We keep getting asked by electricians for a small surface-mounted box that holds one rotary motor protection breaker, for pumps, fans and saws in workshops and farm buildings. It's sold empty, for use indoors or under a roof where people hose down, so IP55. It goes through wholesalers, so it has to be cheap. Plan on 20,000 a year. Keep it within 105 wide, 185 high and 145 mm deep overall, and under 450 g. A loose live wire inside must never make anything you can touch live, and a hot connection mustn't set the box alight.

The breaker is 400 V, 32 A, 45 mm wide, 97 high and centred on a 35 x 7.5 rail to EN 60715. Some people add a 9 mm contact block on its left. Its knob is 9 wide, in the middle of the width, 11.5 below the rail's centre line, with its top 91 to 93 above the rail face; the breaker's front is 83 at most. It turns 90 degrees clockwise to ON, and within 5 degrees is fine. Switching takes up to 1.5 N·m, but people will heave with 4.5. A trip must show outside. It gives off 10 W (keep the outside within 25 K of the room) and vents gas at both ends when it clears a fault of up to 50 kA. Neutral and earth pass through too, two wires each, 1 to 6 mm². The wall has M4 fixings 155 to 157 apart on a vertical line. Cables come in through M20 glands, two at the top and two at the bottom, with lock nuts 26 across flats. Some customers fit a pilot lamp in a 10.5 hole.

It's worked from outside, and three padlocks with 4 to 8 mm shackles must be able to hold it at OFF, never at ON. Opening it should need a tool, drop nothing and leave the wiring in place, and it mustn't close up the wrong way round. We're an ordinary electrical fittings maker: machining, presswork, moulding, sheet metal and assembly, with outside suppliers for castings, extrusions, rubber, plating and fasteners.

## Design

### What the breaker and the wall already decide

I measure depth from the wall. A rail lying on a 2.2 mm floor, 0.5 off the wall, has its face at 10.2, so the tallest knob ends at 103.2. The front therefore lands near 109, and the drive goes on top of that.

The wall screws set the height: 155 between centres plus 6 at each end makes 167. The width is the breaker, the contact block and a terminal on each side, which with walls, ribs and gaps comes to 92. Putting the breaker 3 mm right of the middle leaves room for the block on its left.

Two torques matter. The drive passes 1.5 N·m to the knob, but a 4.5 N·m heave at the end of travel should go into the box and not into the breaker.

### Choices that shape the box

| Choice | Alternative | Why it loses |
|---|---|---|
| Moulded insulating shell | 1 mm sheet steel | 87,000 mm² × 1 mm × 7.85 g/cm³ = 0.68 kg, and a loose wire can make it live |
| | 2 mm cast aluminium | 87,000 mm² × 2 mm × 2.7 g/cm³ = 0.47 kg, and it conducts too |
| Wall screws in niches outside the seal | Ears beyond a shorter body | A body about 146 high leaves some 20 mm beyond each end of the breaker for wires; 167 leaves about 30 beside the niches |
| Open fork over the knob | Sleeve clamped to the knob | It must be released before the cover comes off |
| Padlocks through the handle's own wall | Sliding hasp | Another moving piece, with a slot of at least 3 × 8 = 24 mm |

### Where to split it

The wiring must stay on the wall, so the glands belong in the base. Their centres are at 20.5, and a 26 mm nut reaches 35.5 at its corners. With the seam at 43 and a gasket groove 4 deep, the groove floor is at 39, just above the nuts.

The cover screws meet posts that stand up to 64. Posts ending at the seam would need screws of about 60 mm; these need 39.

### Keeping water out

The rim groove is 2.4 wide and holds a foam frame 3 x 3. The cover's 2 mm tongue squeezes it by 1.0, a third. The cover's tubes then land on brass insert heads in the posts, so screw torque does not set the squeeze. The seal line passes inside the wall-screw niches, which drain through the floor into the gap behind the box.

Each cover screw has an O-ring on its plain 3.1 shank in a 5.0 seat: 0.95 of room for a 1.2 cord, about 20% squeeze. Behind it is a 3.4 land. The M4 thread is wound through once and then cannot fall out.

A foam pad under the handle plate surrounds the shaft opening and the four pegs. A 12 x 2 O-ring seals the shaft at about 15% squeeze.

### Turning the knob without breaking it

The fork gap is 10.4 on a 9 mm knob, 0.7 free on each side. Play at the breaker (0.15), cover (0.3), plate screws (0.15) and bearing (about 0.12) can use all of that if it adds up one way. The fork reaches 8 mm over a knob at 92.

A lug under the handle runs in a blind arc in the plate and stops about 2.5° past each position. A centred fork has at least 1.4/26 rad = 3.1° of play over its 26 mm jaws, so the lug stops the hand before the knob reaches its own end. An off-centre fork touches sooner. With all 0.7 used up one way it has no play left, and the breaker takes the heave before the lug does. The fork gap or those plays must change, and the 5° be worked out again, before a test on the breaker.

A full heave puts 4.5/0.0195 = 231 N on the 5.6 mm lug. Acting 1.35 mm from its root, that gives 312/17.2 = 18 MPa. The plate passes the torque to the cover through four pegs: 4500/(4 × 31.1) = 36 N each.

There is no detent, because a tripping breaker has to carry the handle back. The greased shaft seal is the main drag.

### Locking at OFF only

A collar on the plate surrounds the handle. Three windows in it, 8.6 high, face three notches in the handle at OFF. At ON the nearest notch and window are 30° apart, about 15 mm at that radius, so solid wall covers each one.

### Neutral and earth

Both use the same brass bar, 8 x 10. At the fixing hole (8 − 4.3) × 10 = 37 mm² is left, so 32 A gives 0.9 A/mm². Earth is clamped to a tongue on the rail by a stud, spring washer and nut, with no plastic in the joint. Neutral sits on plastic ribs behind a barrier.

### How each piece is made

Twenty thousand a year pays for moulds and press tools.

| Piece | Material | Process | What it asks of the shape |
|---|---|---|---|
| Base | PC-ABS V0 | Injection moulding, two end slides | Even walls, posts cored from behind |
| Cover | PC-ABS V0 | Injection moulding, straight pull | Draft; gate hidden under the plate |
| Handle plate | PC-ABS V0 | Injection moulding, three slides | Tapered windows |
| Handle | PA6-GF30 | Injection moulding, straight pull | Cored grip, notches open below |
| Driver | PA6-GF30 V0 | Injection moulding, parted at the flange | No parting line on the seal seat |
| Rim and plate gaskets | Closed-cell EPDM foam | Steel-rule die | Webs of 3 or more |
| Rail | Galvanised DX51D | Progressive die | Holes clear of the bends |
| Terminal | Brass C360 | Sawn bar, drilled, tapped, nickel plated | Stock drill sizes |

Cut lengths of bought rail would need a separate earth link; stamping makes the tongue in one piece with it.

Bought: M4 inserts, captive screws, clamp screws, tapping screws, stud, nut, spring washer and O-rings.

### Putting it together

1. Heat-set four inserts in the base.
2. Clinch the stud into the rail, bolt on the earth bar, and heat-stake the rail over four studs.
3. Screw in the neutral bar, start the clamp screws, and press in the rim gasket.
4. Screw the plate to the cover over its pad, from inside.
5. Push the driver in from behind, add its seal, then key and screw on the handle.
6. Wind the cover screws, with O-rings, through their lands. Close the box.

### Check against the brief

| Target | Verdict |
|---|---|
| 105 x 185 x 145 | Met: 92 x 167 x 129 |
| Under 450 g | Estimated just under 400 g; to be weighed |
| IP55 | To be tested |
| Nothing touchable goes live | Met by layout with the two niche wall screws, plastic glands and a plastic lamp: outside screws end in plastic or in inserts set in plastic, and no wall screw has its head inside the sealed room |
| Fire | V0 grades around the live parts; to be tested |
| Breaker and contact block | Met: 45.3 between stops; the two left stops break off for the block, which leaves 54.3 up to the barrier for 45 + 9 = 54 |
| Knob 90° within 5 | Driven to within about 2° of each end after play; to be tested on the breaker |
| 1.5 and 4.5 N·m | Lug calculated. Not met for the breaker when the fork is furthest off centre: its gap or the plays must change; whole path to be tested |
| Trip shows outside | Drag estimated at 0.04 N·m; to be tested |
| Within 25 K | 10 W/(0.072 m² × 10 W/m²K) = 14 K; to be tested |
| 50 kA fault | About 20 mm or more free at each end; to be tested |
| Neutral and earth | Met: one 5 mm bore at each end of each bar. Flexible 6 mm² is at most 3.9 across; the screw's 3.1 tip gets to 0.55 off the bore's floor, and 1 mm² is 1.1 thick |
| Wall, glands, lamp | Met: open 4.5 slots from 155, four 20.4 knockouts, one 10.5 knockout. Only about 13 mm is free behind a lamp if the breaker's front is at its highest there, so the lamp's depth is to be checked |
| Three padlocks at OFF, none at ON | Met by geometry for the handle; to be tried with 8 mm locks. Not met for the breaker while a padlocked cover comes off |
| Tool to open, nothing drops, wiring stays | Met without a lamp. Not met with one, as its wires go with the cover; will a plug in their lead do for the buyer? |
| Cannot close wrongly | Upside down, met if held square: it stands 10 open and the screws reach 5.5. With the lowest knob out of step it stands only 6.7 open once the drive's 0.3 of end play is used up, so that case and a tilted cover are to be tested. The 39 mm screws leave 1.2 there, or 0.7 with one that is 0.5 too long; 40 mm screws would leave 0.2, and one 0.5 too long would catch |
| Cheap | Not costed; tools, pieces and assembly have to be priced at 20,000 a year before release |

Trade-offs I accept, apart from what must change:
- There is no interlock. With its screws undone, the cover comes off at ON or while padlocked. Any one padlock must also hold the cover on; how has to be worked out, and adds cost.
- With screws 0.5 too long, a breaker with its knob below 90.3 would lose the out-of-step protection. The brief's lowest is 91.
- A gland nut has only about 0.7 mm beside the niche, so the installer turns the gland, not the nut.
- Only the two niche screws hold the box to the wall. Knockouts for more would need sealing washers once opened, and put screw heads inside the box, where a loose live wire can make a metal wall live.
- A large lock in the right-hand window has to lean away from the grip.

The model that follows still has a cover that no padlock holds, and a fork that can pass a heave to the breaker. I hold back its release until both are put right, the cost has been worked out and the buyer has answered on the lamp's plug, since a no would change the moulds.

design.py (build123d, millimetres) builds the pieces and their assembly, and ends with product, the parts list, where each made piece names the folder of its shop programs. Its other words: bodies: what moves as one, the first standing still; joins: how the copies of a body hold; joints: a tree, each at 0 in the pose drawn; holds_by: the pair that keeps a setting, or hand, or load; stops: copies that meet at the end of a range; order: each copy with the way it comes from, and how far; show: about six seconds of the product at work; stands: false if it is held, hung or bolted down; mounted: what a wall, door or bench holds; set: formed after fitting; yearly: how many are made in a year; spec: the ratings, loads, sizes and flows of such a product; tools: tool points with their payload.

FILE: design.py
"""IP55 surface enclosure for a motor protection breaker, with a padlockable rotary drive. Sold empty."""
from math import radians, tan

from build123d import *

# Pieces are drawn with x to the right, y up and z out of the wall; seals at their free size.

# Shell
WIDTH, HEIGHT, DEPTH, OVER_HANDLE = 92, 167, 109, 129
SEAM = 43
CORNER_R, EDGE_R = 6, 5.5
SHELL_DRAFT, DRAFT, RIB_DRAFT = 1.5, 1, 0.6
WALL, RIB = 2.2, 1.2
SCREW_GRID = (68, 113, 2, 2)
WEB = 0.7  # keeps a knockout shut

# Rim seal; pairs are measured inward from the outside of the seam
GROOVE, GROOVE_DEPTH, RIM = (0.9, 3.3), 4, 4.2
TONGUE_INSET, TONGUE_H = 1.2, 2
GASKET, GASKET_H = (0.6, 3.6), 3  # sponge, gripped by 0.3 a side in its groove and squeezed by a third under the tongue
GUIDE_Y, GUIDE_W, GUIDE_H = 38, 14, 10  # these tabs let the cover on one way up only

# Base
FOOT_H, FOOT_D, FOOT_GRID = 0.5, 8.5, (69, 144, 2, 2)
FLOOR = FOOT_H + WALL
FLARE_Z, FLANGE_Z, FLANGE_OUT = 35.7, 38.4, 1.5
WALL_PITCH, WALL_SLOT, LUG_W = 155, 4.5, 14
NICHE_W, NICHE_Y, NICHE_TOP, ACCESS_D = 11, 71.6, 37, 8.5
DRAIN = (4, 1.5)
GLAND_PITCH = 45
GLAND_D, GLAND_Z = 20.4, 20.5  # hole for a gland M20 x 1.5 to EN 62444
POST_D, POST_TOP = 10.4, 64  # the screws enter 5.5, too little to draw down a cover that stands on tabs or knob
INSERT_D, INSERT_L, INSERT_HEAD_D, INSERT_HEAD_T = 5.6, 8, 7.1, 0.8  # its knurl of 6.3 melts into this hole
BARRIER_L, BARRIER_TOP, CHEEK_H = 48, 30, 3

# Cover
FRONT, BAND = DEPTH - SEAM, 3
FLAT_TOP, FLAT_BOTTOM, FRONT_FALL = 27, -50.5, 2
WELL_D, WELL_Z = 8.4, FRONT - 11.5
TUBE_Z = POST_TOP - SEAM
SCREW_L, SCREW_THREAD, SHANK_D = 39, 8, 3.1  # captive screws M4
LAND_D, LAND_L = 3.4, 2  # the thread is wound through this land and then stays behind it
SEAL_SEAT_D, SEAL_SEAT_L = 5, 1.7  # squeezes an O-ring 3 x 1.2 by 20% onto the plain shank
LABEL, LABEL_Y = (22, 14), 64.5
LAMP_D, LAMP_Y = 10.5, 42
AXIS = (3, -11.5)

# Handle plate
PLATE, PLATE_H, SKIN = 63, 4, 2
COLLAR_R, COLLAR_BORE_R, COLLAR_TOP = 31.4, 28.8, 16.3
LOCK_ANGLES, LOCK_W, LOCK_H, LOCK_Z = (30, 150, 270), 10, 8.6, 10.2  # for shackles of 4 to 8
SILL = (20, 10.7)  # where the sill of an upper window starts
NOTCH_PITCH, NOTCH_W, NOTCH_H = 31, 4.5, 1.4
PEG_GRID, PEG_D, PEG_L = (44, 44, 2, 2), 6.4, 5.5
HUB_D, HUB_L, BORE, THRUST_Z = 20, 2, 15.3, PLATE_H + 0.3
STOP_R, STOP_W, STOP_D, STOP_DEPTH, STOP_ANGLE = 19.5, 6, 5.6, 2.4, -20
THROW, OVERTRAVEL = 90, 2  # less than the play of the fork, so the lug stops the hand before the knob does
PAD, PAD_R, PAD_HOLE, PAD_PEG, PAD_T = 58, 2, 49, 6.5, 3  # plate gasket, squeezed by 33%

# Handle
LIFT, PLAY = 0.4, 0.3  # gap over the plate, and running clearance
HANDLE_Z = DEPTH + PLATE_H + LIFT
DISH_R, DISH_FLOOR, RING_R, RING_TOP = 26, 1.6, 31.2, 14.4
RING_Z = COLLAR_TOP + 0.5 - PLATE_H - LIFT
GRIP_TOP, CROWN_R = OVER_HANDLE - HANDLE_Z, 170
HEAD_Z = GRIP_TOP - 3
MARK_R, MARK_DEPTH, MARK_FLANK = 20.6, 0.5, 30

# Driver
DRIVER_Z = DEPTH - HUB_L - PLAY
SHAFT_D, FLATS, KEY_PLAY, KEY_TOP = 12, 6.6, 0.2, OVER_HANDLE - 5.5
CORD, SEAL_ROOM, SPIGOT_L = 2, 2.5, 1.4  # shaft seal, greased and squeezed by 15% so that a trip turns the handle back
SHOULDER_Z = HANDLE_Z - SPIGOT_L - SEAL_ROOM
JOURNAL_D, FLANGE_D, FLANGE_T = BORE - 0.15, 34, 3
FORK_GAP, FORK_L, FORK_H, JAW_T = 10.4, 26, 9.5, 3.6  # 8 deep over a knob 9 wide whose top stands 92 over the rail
PILOT, CLEAR, SHORT_SCREW = 2.3, 3.2, 9.5  # holes and length of the screws 2.9

# Top-hat rail 35 x 7.5 to EN 60715
RAIL_W, RAIL_H, TROUGH, RAIL_T, RAIL_BEND = 35, 7.5, 27, 1, 0.8
RAIL_L, RAIL_Z = 54, FLOOR  # flat on the floor, it leaves room for a breaker 98 deep
STAKE_GRID, STAKE_D, STAKE_HEAD_D, STAKE_HEAD_H = (44, 14, 2, 2), 4, 7, 2
RAIL_HOLE = STAKE_D + 0.2
EARTH_TAB_W, EARTH_TAB_END = 20, 39

# Bay for a breaker with its knob in the middle, and a side contact on its left
BREAKER_W, CONTACT_W, BAY_PLAY = 45, 9, 0.15
BAY_LEFT, BAY_RIGHT = AXIS[0] - BREAKER_W / 2 - BAY_PLAY, AXIS[0] + BREAKER_W / 2 + BAY_PLAY
BAY_STOP_PITCH, BAY_STOP_TOP = 56, RAIL_Z + RAIL_H + 1

# Terminals, N on the left and PE on the right
BAR_W, BAR_L, BAR_H, BAR_HOLE = 8, 28, 10, 4.3
N_X, N_Z, PE_X, PE_Z = -35, 12.5, 33, RAIL_Z + RAIL_T
WIRE_D, WIRE_Z, WIRE_DEPTH, CLAMP_PITCH = 5, 4.3, 9.5, 18  # the screw runs free across the bore and presses the wire on its floor
CLAMP_D, CLAMP_OPEN, TAP_DRILL = 4, 5, 3.3
TAP_DEPTH, TAP_DRILL_DEPTH = 5.6, 6.7  # tap and drill end inside the bore, so its floor stays whole under the wire
STUD_D, STUD_L, WASHER_T = 4, 18, 1.2  # clinch stud, spring washer and nut clamp the PE bar to the rail, metal to metal


def lean(height, angle=SHELL_DRAFT):
    return height * tan(radians(angle))


def level(z, x=0, y=0):
    return Plane(origin=(x, y, z), x_dir=(1, 0, 0))


def end_plane(side, y, z):
    """Parallel to an end wall and facing out of it, with its y away from the wall."""
    return Plane(origin=(0, side * y, z), x_dir=(-side, 0, 0), z_dir=(0, side, 0))


def pin(d, tip, root, draft=RIB_DRAFT):
    """A boss or cored hole, d across at its tip and widening toward its root."""
    length = abs(root - tip)
    return Solid.make_cone(d / 2, d / 2 + lean(length, draft), length, Plane((0, 0, tip), z_dir=(0, 0, root - tip)))


def blade(w, h, tip, root, r=0, draft=RIB_DRAFT):
    """A rib or cored pocket, w x h at its tip and widening toward its root."""
    grow = lean(abs(root - tip), draft)
    with BuildPart() as p:
        for z, g in ((tip, 0), (root, grow)):
            with BuildSketch(level(z)):
                if r:
                    RectangleRounded(w + 2 * g, h + 2 * g, r + g)
                else:
                    Rectangle(w + 2 * g, h + 2 * g)
        loft(ruled=True)
    return p.part


def drilled(d, depth):
    """A blind hole down from z = 0, with the drill's point."""
    with BuildPart() as p:
        with BuildSketch(Plane.XZ):
            Polygon((0, 0), (0, -depth - 0.3 * d), (d / 2, -depth), (d / 2, 0), align=None)
        revolve()
    return p.part


def tub(rows):
    """A body through the outline of the box; rows are (z, inset)."""
    with BuildPart() as p:
        for z, inset in rows:
            with BuildSketch(level(z)):
                RectangleRounded(WIDTH - 2 * inset, HEIGHT - 2 * inset, CORNER_R - min(i for _, i in rows))
        loft(ruled=True)
    return p.part


def bays(inset, tip, root):
    """The two U-shaped columns by which the sealed room keeps clear of the wall screws."""
    r = ACCESS_D / 2 + inset
    with BuildPart() as p:
        for side in (1, -1):
            for z, grow in ((tip, 0), (root, lean(abs(root - tip), RIB_DRAFT))):
                with BuildSketch(level(z, y=side * HEIGHT / 2)):
                    SlotCenterToCenter(HEIGHT - WALL_PITCH, 2 * (r + grow), rotation=90)
            loft(ruled=True)
    return p.part


def seal_line(inset):
    with BuildSketch() as s:
        RectangleRounded(WIDTH - 2 * inset, HEIGHT - 2 * inset, CORNER_R - inset)
        with GridLocations(0, HEIGHT, 1, 2):
            SlotCenterToCenter(HEIGHT - WALL_PITCH, ACCESS_D + 2 * inset, rotation=90, mode=Mode.SUBTRACT)
        fillet([v for v in s.vertices() if abs(v.X) < LUG_W and abs(v.Y) > HEIGHT / 2 - RIM], 1)
    return s.sketch


def niches():
    """The open rooms of the two wall screws. They deepen toward the wall, so rain runs to the drain."""
    with BuildPart() as p:
        for z in (FLOOR, NICHE_TOP):
            with BuildSketch(level(z, y=NICHE_Y + lean(z - FLOOR, DRAFT))) as u:
                half, mouth = NICHE_W / 2, NICHE_W / 2 + lean(LUG_W, DRAFT)
                Polygon((-half, 0), (half, 0), (mouth, LUG_W), (-mouth, LUG_W), align=None)
                fillet(u.vertices().group_by(Axis.Y)[0], half - 0.5)
        loft(ruled=True)
        with BuildSketch(end_plane(1, HEIGHT / 2, (FLOOR + NICHE_TOP) / 2)):
            Rectangle(LUG_W, NICHE_TOP - FLOOR)
        extrude(amount=-LUG_W, taper=DRAFT, mode=Mode.INTERSECT)
    return [p.part, Rot(Z=180) * p.part]


def lock_windows(reach=COLLAR_R + 1):
    """The ways of three padlock shackles through the collar: right, left and below. The upper two have level sills."""
    with BuildPart() as right:
        for run in (0, reach - SILL[0]):
            draft = lean(run, DRAFT)
            with BuildSketch(Plane.YZ.offset(SILL[0] + run)), Locations((SILL[1] - draft, LOCK_Z)):
                RectangleRounded(6.5 + draft + lean(run, LOCK_ANGLES[0]), LOCK_H + 2 * draft, 0.8, align=(Align.MIN, Align.CENTER))
        loft(ruled=True)
    below = Pos(Z=LOCK_Z) * Rot(X=90) * blade(LOCK_W, LOCK_H, COLLAR_BORE_R - 1, reach, r=0.8, draft=DRAFT)
    return [right.part, right.part.mirror(Plane.YZ), below]


def lock_notches():
    """Their ways through the handle, which face the collar's only at OFF. The handle's ring takes a pull on a lock."""
    notch = Pos(X=DISH_R + 1) * blade(4.6, LOCK_W - 1, LOCK_Z + LOCK_H / 2 - PLATE_H - LIFT, -1, draft=3)
    return [Rot(Z=angle) * notch for angle in LOCK_ANGLES]


def stop_arc(width):
    """The track of the handle's stop lug, from just before OFF to just past ON."""
    with BuildLine() as track:
        CenterArc((0, 0), STOP_R, STOP_ANGLE + OVERTRAVEL, -THROW - 2 * OVERTRAVEL)
    with BuildSketch() as s:
        SlotArc(track.edge(), width)
    return s.sketch


def make_base(staked=True):
    inset_back = FLANGE_OUT + lean(FLARE_Z - FOOT_H)
    end_inside = HEIGHT / 2 - RIM - lean(SEAM - GLAND_Z, DRAFT)
    guides = [(side * (WIDTH / 2 - RIM + 0.1), GUIDE_Y) for side in (1, -1)]
    with BuildPart() as room:
        add(tub([(FLOOR, RIM + lean(SEAM - FLOOR, DRAFT)), (SEAM, RIM)]))
        fillet(room.edges().group_by(Axis.Z)[0], 1.6)
        add(bays(RIM, SEAM, 0), mode=Mode.SUBTRACT)
        with Locations(*guides):  # pads under the guide tabs
            add(blade(RIB, GUIDE_W, SEAM + GUIDE_H, 0), mode=Mode.SUBTRACT)
    with BuildPart() as p:
        add(tub([(FOOT_H, inset_back), (FLARE_Z, FLANGE_OUT), (FLANGE_Z, lean(SEAM - FLANGE_Z, DRAFT)), (SEAM, 0)]))
        fillet(p.edges().group_by(Axis.Z)[0], EDGE_R)
        add(blade(LUG_W, HEIGHT - 2 * inset_back, FOOT_H, 2 * EDGE_R))  # square lugs at the wall slots
        add(bays(0.75, 0, FLOOR) & blade(LUG_W, HEIGHT - 2 * inset_back - 0.6, 0, FLOOR))  # pads under them
        with GridLocations(*FOOT_GRID):
            add(pin(FOOT_D, 0, FLOOR))
        add(pin(6, 0, FLOOR))  # pad on which the sprue is cut off
        add(room.part, mode=Mode.SUBTRACT)
        with Locations(*guides):  # guide tabs
            add(blade(RIB, GUIDE_W, SEAM + GUIDE_H, SEAM))
        with BuildSketch(level(SEAM)):  # gasket groove
            add(seal_line(GROOVE[0]))
            add(seal_line(GROOVE[1]), mode=Mode.SUBTRACT)
        extrude(amount=-GROOVE_DEPTH, taper=RIB_DRAFT, mode=Mode.SUBTRACT)

        # Wall screws sit in open niches outside the seal and are reached through the rim
        add(niches(), mode=Mode.SUBTRACT)
        with GridLocations(0, 2 * NICHE_Y + DRAIN[1] - 0.2, 1, 2):  # drains into the gap behind the box
            add(blade(*DRAIN, FLOOR + 0.5, 0, r=0.5), mode=Mode.SUBTRACT)
        with GridLocations(0, WALL_PITCH, 1, 2):
            add(pin(ACCESS_D, NICHE_TOP - 0.5, SEAM), mode=Mode.SUBTRACT)
        with BuildSketch():
            with GridLocations(0, HEIGHT, 1, 2):
                SlotCenterToCenter(HEIGHT - WALL_PITCH, WALL_SLOT, rotation=90)
        extrude(amount=FLOOR + 0.5, taper=RIB_DRAFT, mode=Mode.SUBTRACT)

        # Gland knockouts: a groove from outside leaves a thin web
        for side in (1, -1):
            wall = end_plane(side, end_inside, GLAND_Z).location * Rot(X=DRAFT)
            for x in (GLAND_PITCH / 2, -GLAND_PITCH / 2):
                with BuildSketch(Plane(wall * Pos(X=x) * Rot(X=90))):
                    r = GLAND_D / 2
                    Polygon((r - 0.8, WEB), (r, WEB), (r + 0.05, RIM), (r - 2, RIM), align=None)
                revolve(axis=Axis.Z.located(wall * Pos(X=x)), mode=Mode.SUBTRACT)

        with GridLocations(SCREW_GRID[0] + 12.5, *SCREW_GRID[1:]):  # ribs tie the posts to the walls
            add(blade(3.4, RIB, FLARE_Z, FLOOR))
        with GridLocations(*SCREW_GRID):  # posts, cored from the back
            add(pin(POST_D, POST_TOP, FLOOR - 1))
            add(pin(POST_D, FLOOR + 1.5, FLOOR - 0.1, 45))  # root
            add(pin(5.4, POST_TOP - INSERT_L - 3.5, 0), mode=Mode.SUBTRACT)
            with Locations((0, 0, POST_TOP)):
                CounterBoreHole(INSERT_D / 2, INSERT_HEAD_D / 2, INSERT_HEAD_T, INSERT_L + 1.5)

        # Four studs are heat-staked over the rail
        with Locations((0, 0, RAIL_Z)), GridLocations(*STAKE_GRID):
            upright = (Align.CENTER, Align.CENTER, Align.MIN)
            Cylinder(STAKE_D / 2, RAIL_T, align=upright)
            with Locations((0, 0, RAIL_T)):
                if staked:
                    Cylinder(STAKE_HEAD_D / 2, STAKE_HEAD_H, align=upright)
                else:
                    proud = STAKE_HEAD_H * (STAKE_HEAD_D / STAKE_D) ** 2
                    Cone(STAKE_D / 2, STAKE_D / 2 - lean(proud, RIB_DRAFT), proud, align=upright)

        # Stops keep the breaker's knob under the fork
        with GridLocations(0, BAY_STOP_PITCH, 1, 2):
            with Locations((BAY_RIGHT + 1, 0)):
                add(blade(2, 12, BAY_STOP_TOP, FLOOR))
            with Locations((BAY_LEFT - 3, 0)):  # broken off sideways for a side contact, which then lies against the barrier
                add(blade(6, RIB, BAY_STOP_TOP, FLOOR))
        with Locations((BAY_LEFT - CONTACT_W - RIB / 2 - 0.2, 0)):  # barrier between N and the earthed rail
            add(blade(RIB, BARRIER_L, BARRIER_TOP, FLOOR))

        # Seats of the terminals
        with Locations((N_X, 0)):
            add(pin(7.5, N_Z, FLOOR))
            add(pin(2.8, FLOOR, N_Z), mode=Mode.SUBTRACT)
            with GridLocations(0, CLAMP_PITCH, 1, 2):  # a forked rib under each clamp screw, from the wall to the barrier
                with Locations((-0.6, 0)):
                    add(blade(BAR_W + 4, 1.8, N_Z + CHEEK_H, FLOOR))
                add(blade(BAR_W + PLAY, 3, N_Z, N_Z + CHEEK_H), mode=Mode.SUBTRACT)
        with Locations((PE_X + BAR_W / 2 + PLAY + 2.2, 0)), GridLocations(0, BAR_L - 3, 1, 2):  # cheeks keep the PE bar from turning
            add(blade(4.4, 1.8, PE_Z + BAR_H / 2, FLOOR))
    return p.part


def cover_body(inset, start=0):
    """The cover's outer shape, or what lies inset inside it."""
    top = FRONT - inset
    with BuildPart() as p:
        add(tub([(start, inset), (BAND, inset + lean(BAND - start, RIB_DRAFT)), (FRONT + 1, inset + lean(FRONT))]))
        with BuildSketch(Plane.YZ) as side:
            Polygon((-HEIGHT, -SEAM), (HEIGHT, -SEAM), (HEIGHT, top - lean(HEIGHT - FLAT_TOP, FRONT_FALL)), (FLAT_TOP, top),
                    (FLAT_BOTTOM, top), (-HEIGHT, top - lean(HEIGHT + FLAT_BOTTOM, FRONT_FALL)), align=None)
            fillet(side.vertices().group_by(Axis.Y)[-1], 100)
        extrude(amount=WIDTH, both=True, mode=Mode.INTERSECT)
        fillet([e for e in p.edges() if e.bounding_box().min.Z > FRONT / 2
                and (abs(e.center().X) > 1 or abs(e.center().Y) > LABEL_Y)], EDGE_R - inset)
    return p.part


def make_cover():
    slope = Plane(Pos(0, FLAT_TOP, FRONT) * Rot(X=-FRONT_FALL) * Pos(Y=-FLAT_TOP))
    cup_floor, land_top = FRONT - PEG_L, WELL_Z - SEAL_SEAT_L
    with BuildPart() as room:
        add(cover_body(WALL, -TONGUE_H))
        add(bays(WALL, -TONGUE_H, FRONT), mode=Mode.SUBTRACT)
        with GridLocations(*SCREW_GRID):  # tubes that meet the posts
            add(pin(POST_D, TUBE_Z, FRONT), mode=Mode.SUBTRACT)
            add(pin(WELL_D + 3.4, WELL_Z - WALL, FRONT), mode=Mode.SUBTRACT)
        with GridLocations(SCREW_GRID[0] + 14, *SCREW_GRID[1:]):
            add(blade(7, 1, TUBE_Z + 2, FRONT), mode=Mode.SUBTRACT)
        with Locations((0, -GUIDE_Y)), GridLocations(WIDTH - 2 * RIM - 0.4, 0, 2, 1):  # upside down, these land on the guide tabs
            add(blade(4.4, 1, 0, FRONT), mode=Mode.SUBTRACT)
        with Locations(AXIS), GridLocations(*PEG_GRID):  # cups for the plate's pegs
            add(pin(PEG_D + 3.6, cup_floor - SKIN, FRONT, DRAFT), mode=Mode.SUBTRACT)
    with BuildPart() as p:
        add(cover_body(0))
        with BuildSketch():  # tongue
            add(seal_line(TONGUE_INSET))
        extrude(amount=-TONGUE_H)
        add(room.part, mode=Mode.SUBTRACT)
        add(cover_body(WALL) & bays(0.3, FRONT, 0), mode=Mode.SUBTRACT)
        with GridLocations(*SCREW_GRID):
            add(pin(WELL_D, WELL_Z, FRONT, DRAFT), mode=Mode.SUBTRACT)
        fillet([e for e in p.edges(Select.LAST) if e.bounding_box().min.Z > WELL_Z + 1], 0.5)
        with GridLocations(*SCREW_GRID):
            add(pin(SEAL_SEAT_D, land_top, WELL_Z), mode=Mode.SUBTRACT)
            add(pin(LAND_D, land_top, land_top - LAND_L), mode=Mode.SUBTRACT)
            add(pin(4.2, land_top - LAND_L, TUBE_Z), mode=Mode.SUBTRACT)  # the loosened thread draws back into this bore
        with Locations(AXIS):
            add(pin(FLANGE_D + 2, FRONT - WALL, FRONT), mode=Mode.SUBTRACT)
            with GridLocations(*PEG_GRID):
                add(pin(PEG_D + 0.4, cup_floor, FRONT), mode=Mode.SUBTRACT)
                add(pin(CLEAR, cup_floor - SKIN, cup_floor), mode=Mode.SUBTRACT)
        with BuildSketch(slope), Locations((0, LABEL_Y)):  # label field
            Rectangle(*LABEL)
        extrude(amount=-MARK_DEPTH, taper=MARK_FLANK, mode=Mode.SUBTRACT)
        with BuildSketch(slope), Locations((0, LAMP_Y)):  # knockout for a pilot lamp, with its screwdriver slot
            Circle(LAMP_D / 2)
            Circle(LAMP_D / 2 - 0.8, mode=Mode.SUBTRACT)
        extrude(amount=WEB - WALL, taper=DRAFT, mode=Mode.SUBTRACT)
        with BuildSketch(slope), Locations((0, LAMP_Y + 2)):
            SlotOverall(6, 1.5)
        extrude(amount=-1.2, taper=15, mode=Mode.SUBTRACT)
    return p.part


def make_handle_plate():
    under = PLATE_H - SKIN
    with BuildPart() as p:
        add(blade(PLATE, PLATE, PLATE_H, 0, r=1.2, draft=DRAFT))
        fillet(p.edges().group_by(Axis.Z)[-1], 0.4)
        add(blade(PAD + 1, PAD + 1, under, 0, r=0.5, draft=DRAFT), mode=Mode.SUBTRACT)
        with GridLocations(NOTCH_PITCH, PLATE, 2, 2):
            add(blade(NOTCH_W, 6, NOTCH_H, 0), mode=Mode.SUBTRACT)
        with BuildSketch(Plane.XZ):
            taper = lean(COLLAR_TOP - PLATE_H + 1, DRAFT)
            Polygon((COLLAR_BORE_R, PLATE_H - 1), (COLLAR_R, PLATE_H - 1),
                    (COLLAR_R - taper, COLLAR_TOP), (COLLAR_BORE_R + taper, COLLAR_TOP), align=None)
        revolve()
        add(lock_windows(), mode=Mode.SUBTRACT)

        # Bearing with thrust ring
        add(pin(HUB_D, -HUB_L, under))
        add(pin(HUB_D + 1, THRUST_Z, under))
        add(pin(BORE, THRUST_Z, -HUB_L), mode=Mode.SUBTRACT)
        chamfer(p.edges(Select.LAST).filter_by(GeomType.CIRCLE).sort_by(Axis.Z)[-1], 0.5)  # leads the seal in

        with BuildSketch(level(under)):  # blind arc for the handle's stop lug
            add(stop_arc(STOP_W + 3))
        extrude(amount=-1.6)
        with BuildSketch(level(PLATE_H)):
            add(stop_arc(STOP_W))
        extrude(amount=-STOP_DEPTH, mode=Mode.SUBTRACT)

        with GridLocations(*PEG_GRID):
            add(pin(PEG_D, -PEG_L, under))
            add(pin(PILOT, under + 0.6, -PEG_L), mode=Mode.SUBTRACT)
        with BuildSketch(level(PLATE_H)):  # OFF and ON marks, read through the handle's window
            with Locations((-MARK_R, 0)):
                Circle(2.6)
                Circle(1.7, mode=Mode.SUBTRACT)
            with Locations((0, MARK_R)):
                Rectangle(1, 5)
        extrude(amount=-MARK_DEPTH, taper=MARK_FLANK, mode=Mode.SUBTRACT)
    return p.part


def grip_outline(inset):
    """Round nose, bowed flanks, and a tail that ends in the ring."""
    nose, waist, tail = (-10.5, 4.2 - inset), (9, 6.2 - inset), (DISH_R + 1.2, 4.4 - inset)
    with BuildSketch() as s:
        with BuildLine():
            flank = ThreePointArc(tail, waist, nose)
            mirror(flank, Plane.XZ)
            TangentArc(nose, (nose[0], -nose[1]), tangent=flank % 1)
            Line(tail, (tail[0], -tail[1]))
        make_face()
    return s.sketch


def arrow():
    with BuildSketch() as s:
        with BuildLine(mode=Mode.PRIVATE) as shaft:
            CenterArc((0, 0), MARK_R, 121, 36)
        SlotArc(shaft.line.edge(), 1.6)
        with PolarLocations(MARK_R, 1, 123):
            Polygon((2, 0), (-2, 0), (-0.6, -4), align=None)
    return s.sketch


def make_handle():
    wall_r = COLLAR_BORE_R - 0.6
    with BuildPart() as grip:
        for z, inset in ((1, 0), (GRIP_TOP + 1, 1.2)):
            with BuildSketch(level(z)):
                add(grip_outline(inset))
        loft(ruled=True)
        with BuildSketch(Plane.XZ), Locations((5, GRIP_TOP - CROWN_R)):  # crown
            Circle(CROWN_R)
        extrude(amount=DISH_R, both=True, mode=Mode.INTERSECT)
        fillet([e for e in grip.faces().sort_by(Axis.Z)[-1].edges() if e.center().X < DISH_R], 0.8)
    with BuildPart() as p:
        with BuildSketch(Plane.XZ) as dish:
            Polygon((0, 0), (wall_r, 0), (wall_r + 0.2, RING_Z), (RING_R, RING_Z), (RING_R - 0.1, RING_TOP),
                    (DISH_R + 0.3, RING_TOP), (DISH_R - 0.2, DISH_FLOOR), (8.3, DISH_FLOOR), (7.8, DISH_FLOOR + 1),
                    (0, DISH_FLOOR + 1), align=None)
            fillet(dish.vertices().group_by(Axis.Y)[-1], 1.4)
            fillet(dish.vertices().sort_by_distance((DISH_R, DISH_FLOOR))[0], 1)
        revolve()
        add(grip.part)
        add(lock_notches(), mode=Mode.SUBTRACT)
        with BuildSketch(), Locations((-MARK_R, 0)):  # position window
            Circle(5.2)
            Rectangle(7.2, 11, mode=Mode.INTERSECT)
        extrude(amount=DISH_FLOOR, mode=Mode.SUBTRACT)
        with BuildSketch(level(DISH_FLOOR)):  # the ways to ON and OFF
            add(arrow())
            mirror(about=Plane.XZ)
            with Locations((0, MARK_R - 2)):
                Rectangle(1.6, 5)
            with Locations((0, 2 - MARK_R)):
                Circle(2.4)
                Circle(1.3, mode=Mode.SUBTRACT)
        extrude(amount=-MARK_DEPTH, taper=MARK_FLANK, mode=Mode.SUBTRACT)
        add(pin(6, HEAD_Z, GRIP_TOP + 1, DRAFT), mode=Mode.SUBTRACT)
        with BuildSketch(level(GRIP_TOP)), Locations((-8, 0)):  # pointer line
            SlotOverall(6, 1)
        extrude(amount=-1.1, mode=Mode.SUBTRACT)

        # Spigot, keyed socket, stop lug and the cored grip
        add(pin(BORE - PLAY, -SPIGOT_L, 0))
        add(key(KEY_PLAY), mode=Mode.SUBTRACT)
        add(pin(CLEAR, KEY_TOP - HANDLE_Z, HEAD_Z), mode=Mode.SUBTRACT)
        with PolarLocations(STOP_R, 1, STOP_ANGLE):
            add(pin(STOP_D, 0.5 - LIFT - STOP_DEPTH, 0))
        for x, length, width in ((12, 7, 6), (21, 7.5, 4.6), (-9.8, 3, 3)):
            with Locations((x, 0)):
                add(blade(length, width, HEAD_Z, 0, r=1, draft=2), mode=Mode.SUBTRACT)
    return p.part


def key(play=0):
    """The driver's shaft, round under the seal and with two flats above it; z counts from the handle's underside."""
    top = KEY_TOP - HANDLE_Z
    with BuildPart() as p:
        add(pin(SHAFT_D - 0.3 + play, top, SHOULDER_Z - HANDLE_Z))
        with BuildSketch(Plane.YZ):
            y = (FLATS + play) / 2
            Polygon((y + lean(top, RIB_DRAFT), 2 * play), (SHAFT_D, 2 * play), (SHAFT_D, top), (y, top), align=None)
            mirror(about=Plane.YZ)
        extrude(amount=SHAFT_D, both=True, mode=Mode.SUBTRACT)
    return p.part


def make_driver():  # shaft, flange and the fork that turns the breaker's knob
    with BuildPart() as p:
        add(pin(FLANGE_D, 0, -FLANGE_T, DRAFT))
        add(pin(JOURNAL_D, SHOULDER_Z - DRIVER_Z, 0))
        with Locations((0, 0, HANDLE_Z - DRIVER_Z)):
            add(key())
        with BuildSketch(Plane.YZ):  # jaws with a lead-in
            y, tip = FORK_GAP / 2, -FLANGE_T - FORK_H
            Polygon((y, -FLANGE_T), (y + 0.1, tip + 2.5), (y + 1.7, tip), (y + 2.8, tip), (y + JAW_T, -FLANGE_T), align=None)
            mirror(about=Plane.YZ)
        jaws = extrude(amount=FORK_L, both=True, mode=Mode.PRIVATE)
        add(jaws & blade(FORK_L, FLANGE_D, tip, -FLANGE_T, draft=DRAFT))
        fillet(p.edges().filter_by(GeomType.LINE).filter_by_position(Axis.Z, -FLANGE_T - 0.1, -FLANGE_T + 0.1), 0.6)
        pilot_z = HANDLE_Z + HEAD_Z - SHORT_SCREW - 1 - DRIVER_Z
        add(pin(PILOT, pilot_z, KEY_TOP - DRIVER_Z), mode=Mode.SUBTRACT)
        add(pin(5.5, HANDLE_Z - DRIVER_Z - 2, -FLANGE_T, 7), mode=Mode.SUBTRACT)  # coring
    return p.part


def make_rim_gasket():
    with BuildPart() as p:
        with BuildSketch():
            add(seal_line(GASKET[0]))
            add(seal_line(GASKET[1]), mode=Mode.SUBTRACT)
        extrude(amount=GASKET_H)
    return p.part


def make_plate_gasket():
    with BuildPart() as p:
        with BuildSketch():
            RectangleRounded(PAD, PAD, PAD_R)
            Circle(PAD_HOLE / 2, mode=Mode.SUBTRACT)
            with GridLocations(*PEG_GRID):
                Circle(PAD_PEG / 2, mode=Mode.SUBTRACT)
        extrude(amount=PAD_T)
    return p.part


def make_rail():
    with BuildPart() as p:
        with BuildSketch(Plane.YZ) as hat:
            y, lip = TROUGH / 2, RAIL_H - RAIL_T
            Polygon((0, 0), (y, 0), (y, lip), (RAIL_W / 2, lip), (RAIL_W / 2, RAIL_H),
                    (y - RAIL_T, RAIL_H), (y - RAIL_T, RAIL_T), (0, RAIL_T), align=None)
            for corner, r in (((y, 0), RAIL_T), ((y - RAIL_T, RAIL_H), RAIL_T), ((y, lip), 0), ((y - RAIL_T, RAIL_T), 0)):
                fillet(hat.vertices().sort_by_distance(corner)[0], RAIL_BEND + r)
            mirror(about=Plane.YZ)
        extrude(amount=RAIL_L / 2, both=True)
        with BuildSketch(), Locations((EARTH_TAB_END, 0)):  # tongue under the PE terminal
            Rectangle(EARTH_TAB_END, EARTH_TAB_W, align=(Align.MAX, Align.CENTER))
        extrude(amount=RAIL_T)
        fillet(p.edges().filter_by(Axis.Z).sort_by_distance((RAIL_L / 2, 0, 0))[:2], RAIL_T)
        with GridLocations(*STAKE_GRID):
            Hole(RAIL_HOLE / 2)
        with Locations((PE_X, 0)):
            Hole(STUD_D / 2)
    return p.part


def make_terminal():
    with BuildPart() as p:
        with BuildSketch():
            Rectangle(BAR_W, BAR_L)
        extrude(amount=BAR_H)
        Hole(BAR_HOLE / 2)
        with Locations(*[end_plane(side, BAR_L / 2, WIRE_Z) for side in (1, -1)]):
            add(drilled(WIRE_D, WIRE_DEPTH), mode=Mode.SUBTRACT)
        with Locations((0, 0, BAR_H)), GridLocations(0, CLAMP_PITCH, 1, 2):  # M4, tapped into the wire bores
            Hole(CLAMP_D / 2, TAP_DEPTH)
            add(drilled(TAP_DRILL, TAP_DRILL_DEPTH), mode=Mode.SUBTRACT)
    return p.part


def make_screw(d, length, head_d, head_h, pointed=False):
    """Pan head with a cross recess."""
    tip_r, tip_l = (0.1 * d, 0.8 * d) if pointed else (0.39 * d, 0.12 * d)
    with BuildPart() as p:
        with BuildSketch(Plane.XZ) as s:
            Polygon((0, -length), (tip_r, -length), (d / 2, tip_l - length), (d / 2, 0),
                    (head_d / 2, 0), (head_d / 2, head_h), (0, head_h), align=None)
            fillet(s.vertices().sort_by_distance((head_d / 2, head_h))[0], 0.55 * head_h)
        revolve()
        for angle in (0, 90):
            with BuildSketch(Plane.XZ.rotated((0, 0, angle))):
                Polygon((-0.15 * d, 0.3 * head_h), (0.15 * d, 0.3 * head_h), (0.53 * d, head_h), (-0.53 * d, head_h), align=None)
            extrude(amount=0.11 * d, both=True, mode=Mode.SUBTRACT)
    return p.part


def make_cover_screw():
    with BuildPart() as p:
        add(make_screw(4, SCREW_L, 8, 3.1))
        with BuildSketch():
            Circle(2)
            Circle(SHANK_D / 2, mode=Mode.SUBTRACT)
        extrude(amount=SCREW_THREAD - SCREW_L, mode=Mode.SUBTRACT)
    return p.part


def make_insert():  # the cover's tube bears on its head; drawn without the knurl
    with BuildPart() as p:
        for d, length in ((INSERT_D, INSERT_L), (INSERT_HEAD_D, INSERT_HEAD_T)):
            with BuildSketch():
                Circle(d / 2)
            extrude(amount=-length)
        Hole(2)
    return p.part


def make_earth_stud():  # drawn without its head, which is clinched flush into the rail
    with BuildPart() as p:
        with BuildSketch():
            Circle(STUD_D / 2)
        extrude(amount=STUD_L)
        chamfer(p.edges().sort_by(Axis.Z)[-1], 0.45)
    return p.part


def make_earth_nut():
    with BuildPart() as p:
        with BuildSketch(Plane.XZ) as s:
            Rectangle(4.1, 3.2, align=Align.MIN)
            chamfer(s.vertices().group_by(Axis.X)[-1], 0.5)
        revolve()
        with BuildSketch():
            RegularPolygon(7 / 2, 6, major_radius=False)
            Circle(STUD_D / 2, mode=Mode.SUBTRACT)
        extrude(amount=3.2, mode=Mode.INTERSECT)
    return p.part


def make_spring_washer():  # drawn pressed flat
    with BuildPart() as p:
        with BuildSketch():
            Circle(7 / 2)
            Circle(4.4 / 2, mode=Mode.SUBTRACT)
            Rectangle(4, 0.3, align=(Align.MIN, Align.CENTER), mode=Mode.SUBTRACT)
        extrude(amount=WASHER_T)
    return p.part


def make_o_ring(bore, cord):
    with BuildPart() as p:
        Torus((bore + cord) / 2, cord / 2)
    return p.part


def on_wall(x, y, z):
    return Pos(0, 0, HEIGHT / 2) * Rot(X=90) * Pos(x, y, z)


def point(x, y, z):
    return list(on_wall(x, y, z).position)


def copies(name, count):
    return [f"{name}-{n + 1}" for n in range(count)]


if __name__ == "__main__":
    posts, pegs = GridLocations(*SCREW_GRID).locations, GridLocations(*PEG_GRID).locations
    bars, clamps = [on_wall(N_X, 0, N_Z), on_wall(PE_X, 0, PE_Z)], GridLocations(0, CLAMP_PITCH, 1, 2).locations
    terminal, insert, screw_seal = make_terminal(), make_insert(), make_o_ring(3, 1.2)
    cover_screw, clamp_screw = make_cover_screw(), make_screw(CLAMP_D, 10, 8, 3.1)
    short_screw, long_screw = make_screw(2.9, SHORT_SCREW, 5.5, 2.4, True), make_screw(3.5, 19, 6.6, 2.9, True)
    assembly = Compound(children=[
        on_wall(0, 0, 0) * make_base(),  # Base-1
        *[on_wall(0, 0, POST_TOP) * at * insert for at in posts],  # Insert
        on_wall(0, 0, RAIL_Z) * make_rail(),  # Rail-1
        on_wall(PE_X, 0, RAIL_Z) * make_earth_stud(),  # Earth stud-1
        *[bar * terminal for bar in bars],  # Terminal
        on_wall(PE_X, 0, PE_Z + BAR_H) * make_spring_washer(),  # Spring washer-1
        on_wall(PE_X, 0, PE_Z + BAR_H + WASHER_T) * make_earth_nut(),  # Earth nut-1
        on_wall(N_X, 0, N_Z + BAR_H) * long_screw,  # Terminal fixing screw-1
        *[bar * at * Pos(Z=BAR_H + CLAMP_OPEN) * clamp_screw for bar in bars for at in clamps],  # Clamp screw
        on_wall(0, 0, SEAM - GROOVE_DEPTH) * make_rim_gasket(),  # Rim gasket-1
        on_wall(0, 0, SEAM) * make_cover(),  # Cover-1
        *[on_wall(0, 0, SEAM + WELL_Z) * at * cover_screw for at in posts],  # Cover screw
        *[on_wall(0, 0, SEAM + WELL_Z - SEAL_SEAT_L / 2) * at * screw_seal for at in posts],  # Screw seal
        on_wall(*AXIS, DEPTH + (PLATE_H - SKIN - PAD_T) / 2) * make_plate_gasket(),  # Plate gasket-1
        on_wall(*AXIS, DEPTH) * make_handle_plate(),  # Handle plate-1
        *[on_wall(*AXIS, DEPTH - PEG_L - SKIN) * at * Rot(X=180) * short_screw for at in pegs],  # Plate screw
        on_wall(*AXIS, DRIVER_Z) * make_driver(),  # Driver-1
        on_wall(*AXIS, SHOULDER_Z + SEAL_ROOM / 2) * make_o_ring(SHAFT_D, CORD),  # Shaft seal-1
        on_wall(*AXIS, HANDLE_Z) * make_handle(),  # Handle-1
        on_wall(*AXIS, HANDLE_Z + HEAD_Z) * short_screw,  # Handle screw-1
    ])

OUT, IN = [0, -1, 0], [0, 1, 0]
GLAND_Y = HEIGHT / 2 - FLANGE_OUT - lean(FLARE_Z - GLAND_Z)
product = {
    "name": "IP55 surface enclosure for a motor protection breaker",
    "yearly": 20000,
    "pieces": {
        "Base": {"folder": "base", "material": "PC-ABS V0", "finish": "#2b2b2b plastic", "set": True},
        "Cover": {"folder": "cover", "material": "PC-ABS V0", "finish": "#d6d6db plastic"},
        "Handle plate": {"folder": "handle_plate", "material": "PC-ABS V0", "finish": "#dededf plastic"},
        "Handle": {"folder": "handle", "material": "PA6-GF30", "finish": "#2e2d31 plastic"},
        "Driver": {"folder": "driver", "material": "PA6-GF30 V0", "finish": "#2e2d31 plastic"},
        "Rim gasket": {"folder": "rim_gasket", "material": "foam", "finish": "black rubber"},  # closed-cell EPDM sponge
        "Plate gasket": {"folder": "plate_gasket", "material": "foam", "finish": "black rubber"},  # closed-cell EPDM sponge
        "Rail": {"folder": "rail", "material": "galvanised steel DX51D", "finish": "zinc steel"},
        "Terminal": {"folder": "terminal", "material": "brass C360", "finish": "nickel"},
        "Insert": {"bought": "headed heat-set insert M4 x 8, knurl 6.3 for a hole of 5.6, head 7.1", "material": "brass", "finish": "brass",
                   "grams": 1, "threads": [{"male": False, "d": 4, "pitch": 0.7, "from": [0, 0, 0], "to": [0, 0, -INSERT_L]}]},
        "Cover screw": {"bought": "captive pan head screw M4 x 39, cross recess, shank 3.1, thread 8", "material": "zinc steel",
                        "finish": "zinc steel", "grams": 3.7,
                        "threads": [{"male": True, "d": 4, "pitch": 0.7, "from": [0, 0, SCREW_THREAD - SCREW_L], "to": [0, 0, -SCREW_L]}]},
        "Clamp screw": {"bought": "ISO7045 M4x10"},
        "Terminal fixing screw": {"bought": "TAPPING 3.5x19"},
        "Earth stud": {"bought": "STUD M4x18"},
        "Earth nut": {"bought": "ISO4032 M4"},
        "Spring washer": {"bought": "spring lock washer M4, DIN 7980, square section, 4.1 x 7 x 1.2", "material": "zinc steel",
                          "finish": "zinc steel", "grams": 0.2},
        "Plate screw": {"bought": "TAPPING 2.9x9.5"},
        "Handle screw": {"bought": "TAPPING 2.9x9.5"},
        "Screw seal": {"bought": "ORING 3x1.2"},
        "Shaft seal": {"bought": "ORING 12x2"},
    },
    "bodies": {"box": ["Base-1"], "handle": ["Handle-1", "Driver-1", "Handle screw-1"]},
    "joins": [*[[c, "Base-1", "press"] for c in copies("Insert", 4)],  # knurled and heat-set
              ["Earth stud-1", "Rail-1", "press"], ["Base-1", "Rail-1", "stake"], ["Rim gasket-1", "Base-1", "press"]],
    # The seal's friction holds the empty box's handle; in service the breaker's own latch holds ON
    "joints": [{"name": "switch", "type": "hinge", "on": "box", "moves": "handle", "at": point(*AXIS, DEPTH), "axis": IN,
                "range": [-OVERTRAVEL, THROW + OVERTRAVEL], "holds_by": ["Shaft seal-1", "Driver-1"]}],
    "stops": [{"joint": "switch", "at": at, "between": ["Handle-1", "Handle plate-1"]} for at in (-OVERTRAVEL, THROW + OVERTRAVEL)],
    "order": [
        {"put": ["Base-1"]},
        {"put": copies("Insert", 4), "from": OUT, "travel": 15},
        {"group": "earthed rail", "steps": [
            {"put": ["Rail-1"]},
            {"put": ["Earth stud-1"], "from": IN, "travel": 25},
            {"put": ["Terminal-2"], "from": OUT, "travel": 25},
            {"put": ["Spring washer-1"], "from": OUT, "travel": 15},
            {"put": ["Earth nut-1"], "from": OUT, "travel": 15},
        ]},
        {"put": ["@earthed rail"], "from": OUT, "travel": 65},
        {"put": ["Terminal-1"], "from": OUT, "travel": 55},
        {"put": ["Terminal fixing screw-1"], "from": OUT, "travel": 65},
        {"put": copies("Clamp screw", 4), "from": OUT, "travel": 60},
        {"put": ["Rim gasket-1"], "from": OUT, "travel": 30},
        {"group": "lid", "steps": [
            {"put": ["Cover-1"]},
            {"put": ["Plate gasket-1"], "from": OUT, "travel": 15},
            {"put": ["Handle plate-1"], "from": OUT, "travel": 20},
            {"put": copies("Plate screw", 4), "from": IN, "travel": 75},
            {"put": ["Driver-1"], "from": IN, "travel": 90},
            {"put": ["Shaft seal-1"], "from": OUT, "travel": 25},
            {"put": ["Handle-1"], "from": OUT, "travel": 25},
            {"put": ["Handle screw-1"], "from": OUT, "travel": 20},
            {"group": "sealed screws", "steps": [
                {"put": copies("Cover screw", 4)},
                {"put": copies("Screw seal", 4), "from": IN, "travel": 45},
            ]},
            {"put": ["@sealed screws"], "from": OUT, "travel": 85},  # wound through their lands
        ]},
        {"put": ["@lid"], "from": OUT, "travel": 40},  # its captive screws are then driven into the inserts
    ],
    "show": [{"move": {"switch": to}, "seconds": 1.5} for to in (THROW, 0, THROW, 0)],
    "stands": False,
    "mounted": ["Base-1"],
    "spec": {
        "size": [WIDTH, OVER_HANDLE, HEIGHT], "grams": 395, "ip": 55,
        "volts": 400, "amps": 32, "hz": 50, "ka": 50, "watts_lost": 10,  # of the breaker that it houses
        "mates": [["Rail-1", "DIN rail"], ["Base-1", f"holes {WALL_PITCH}"],  # open slots for 155 to 157
                  *[["Base-1", "gland hole M20", point(x * GLAND_PITCH / 2, y * GLAND_Y, GLAND_Z), [0, lean(1), y]]
                    for x in (-1, 1) for y in (-1, 1)]],
        "swap": {"pull": OUT, "grip": "Cover-1", "release": "cover screws", "live": False, "tools": True},
        "loads": [{"joint": "switch", "newton_metres": 4.5}],  # a full hand; switching takes 1.5 at most
    },
}
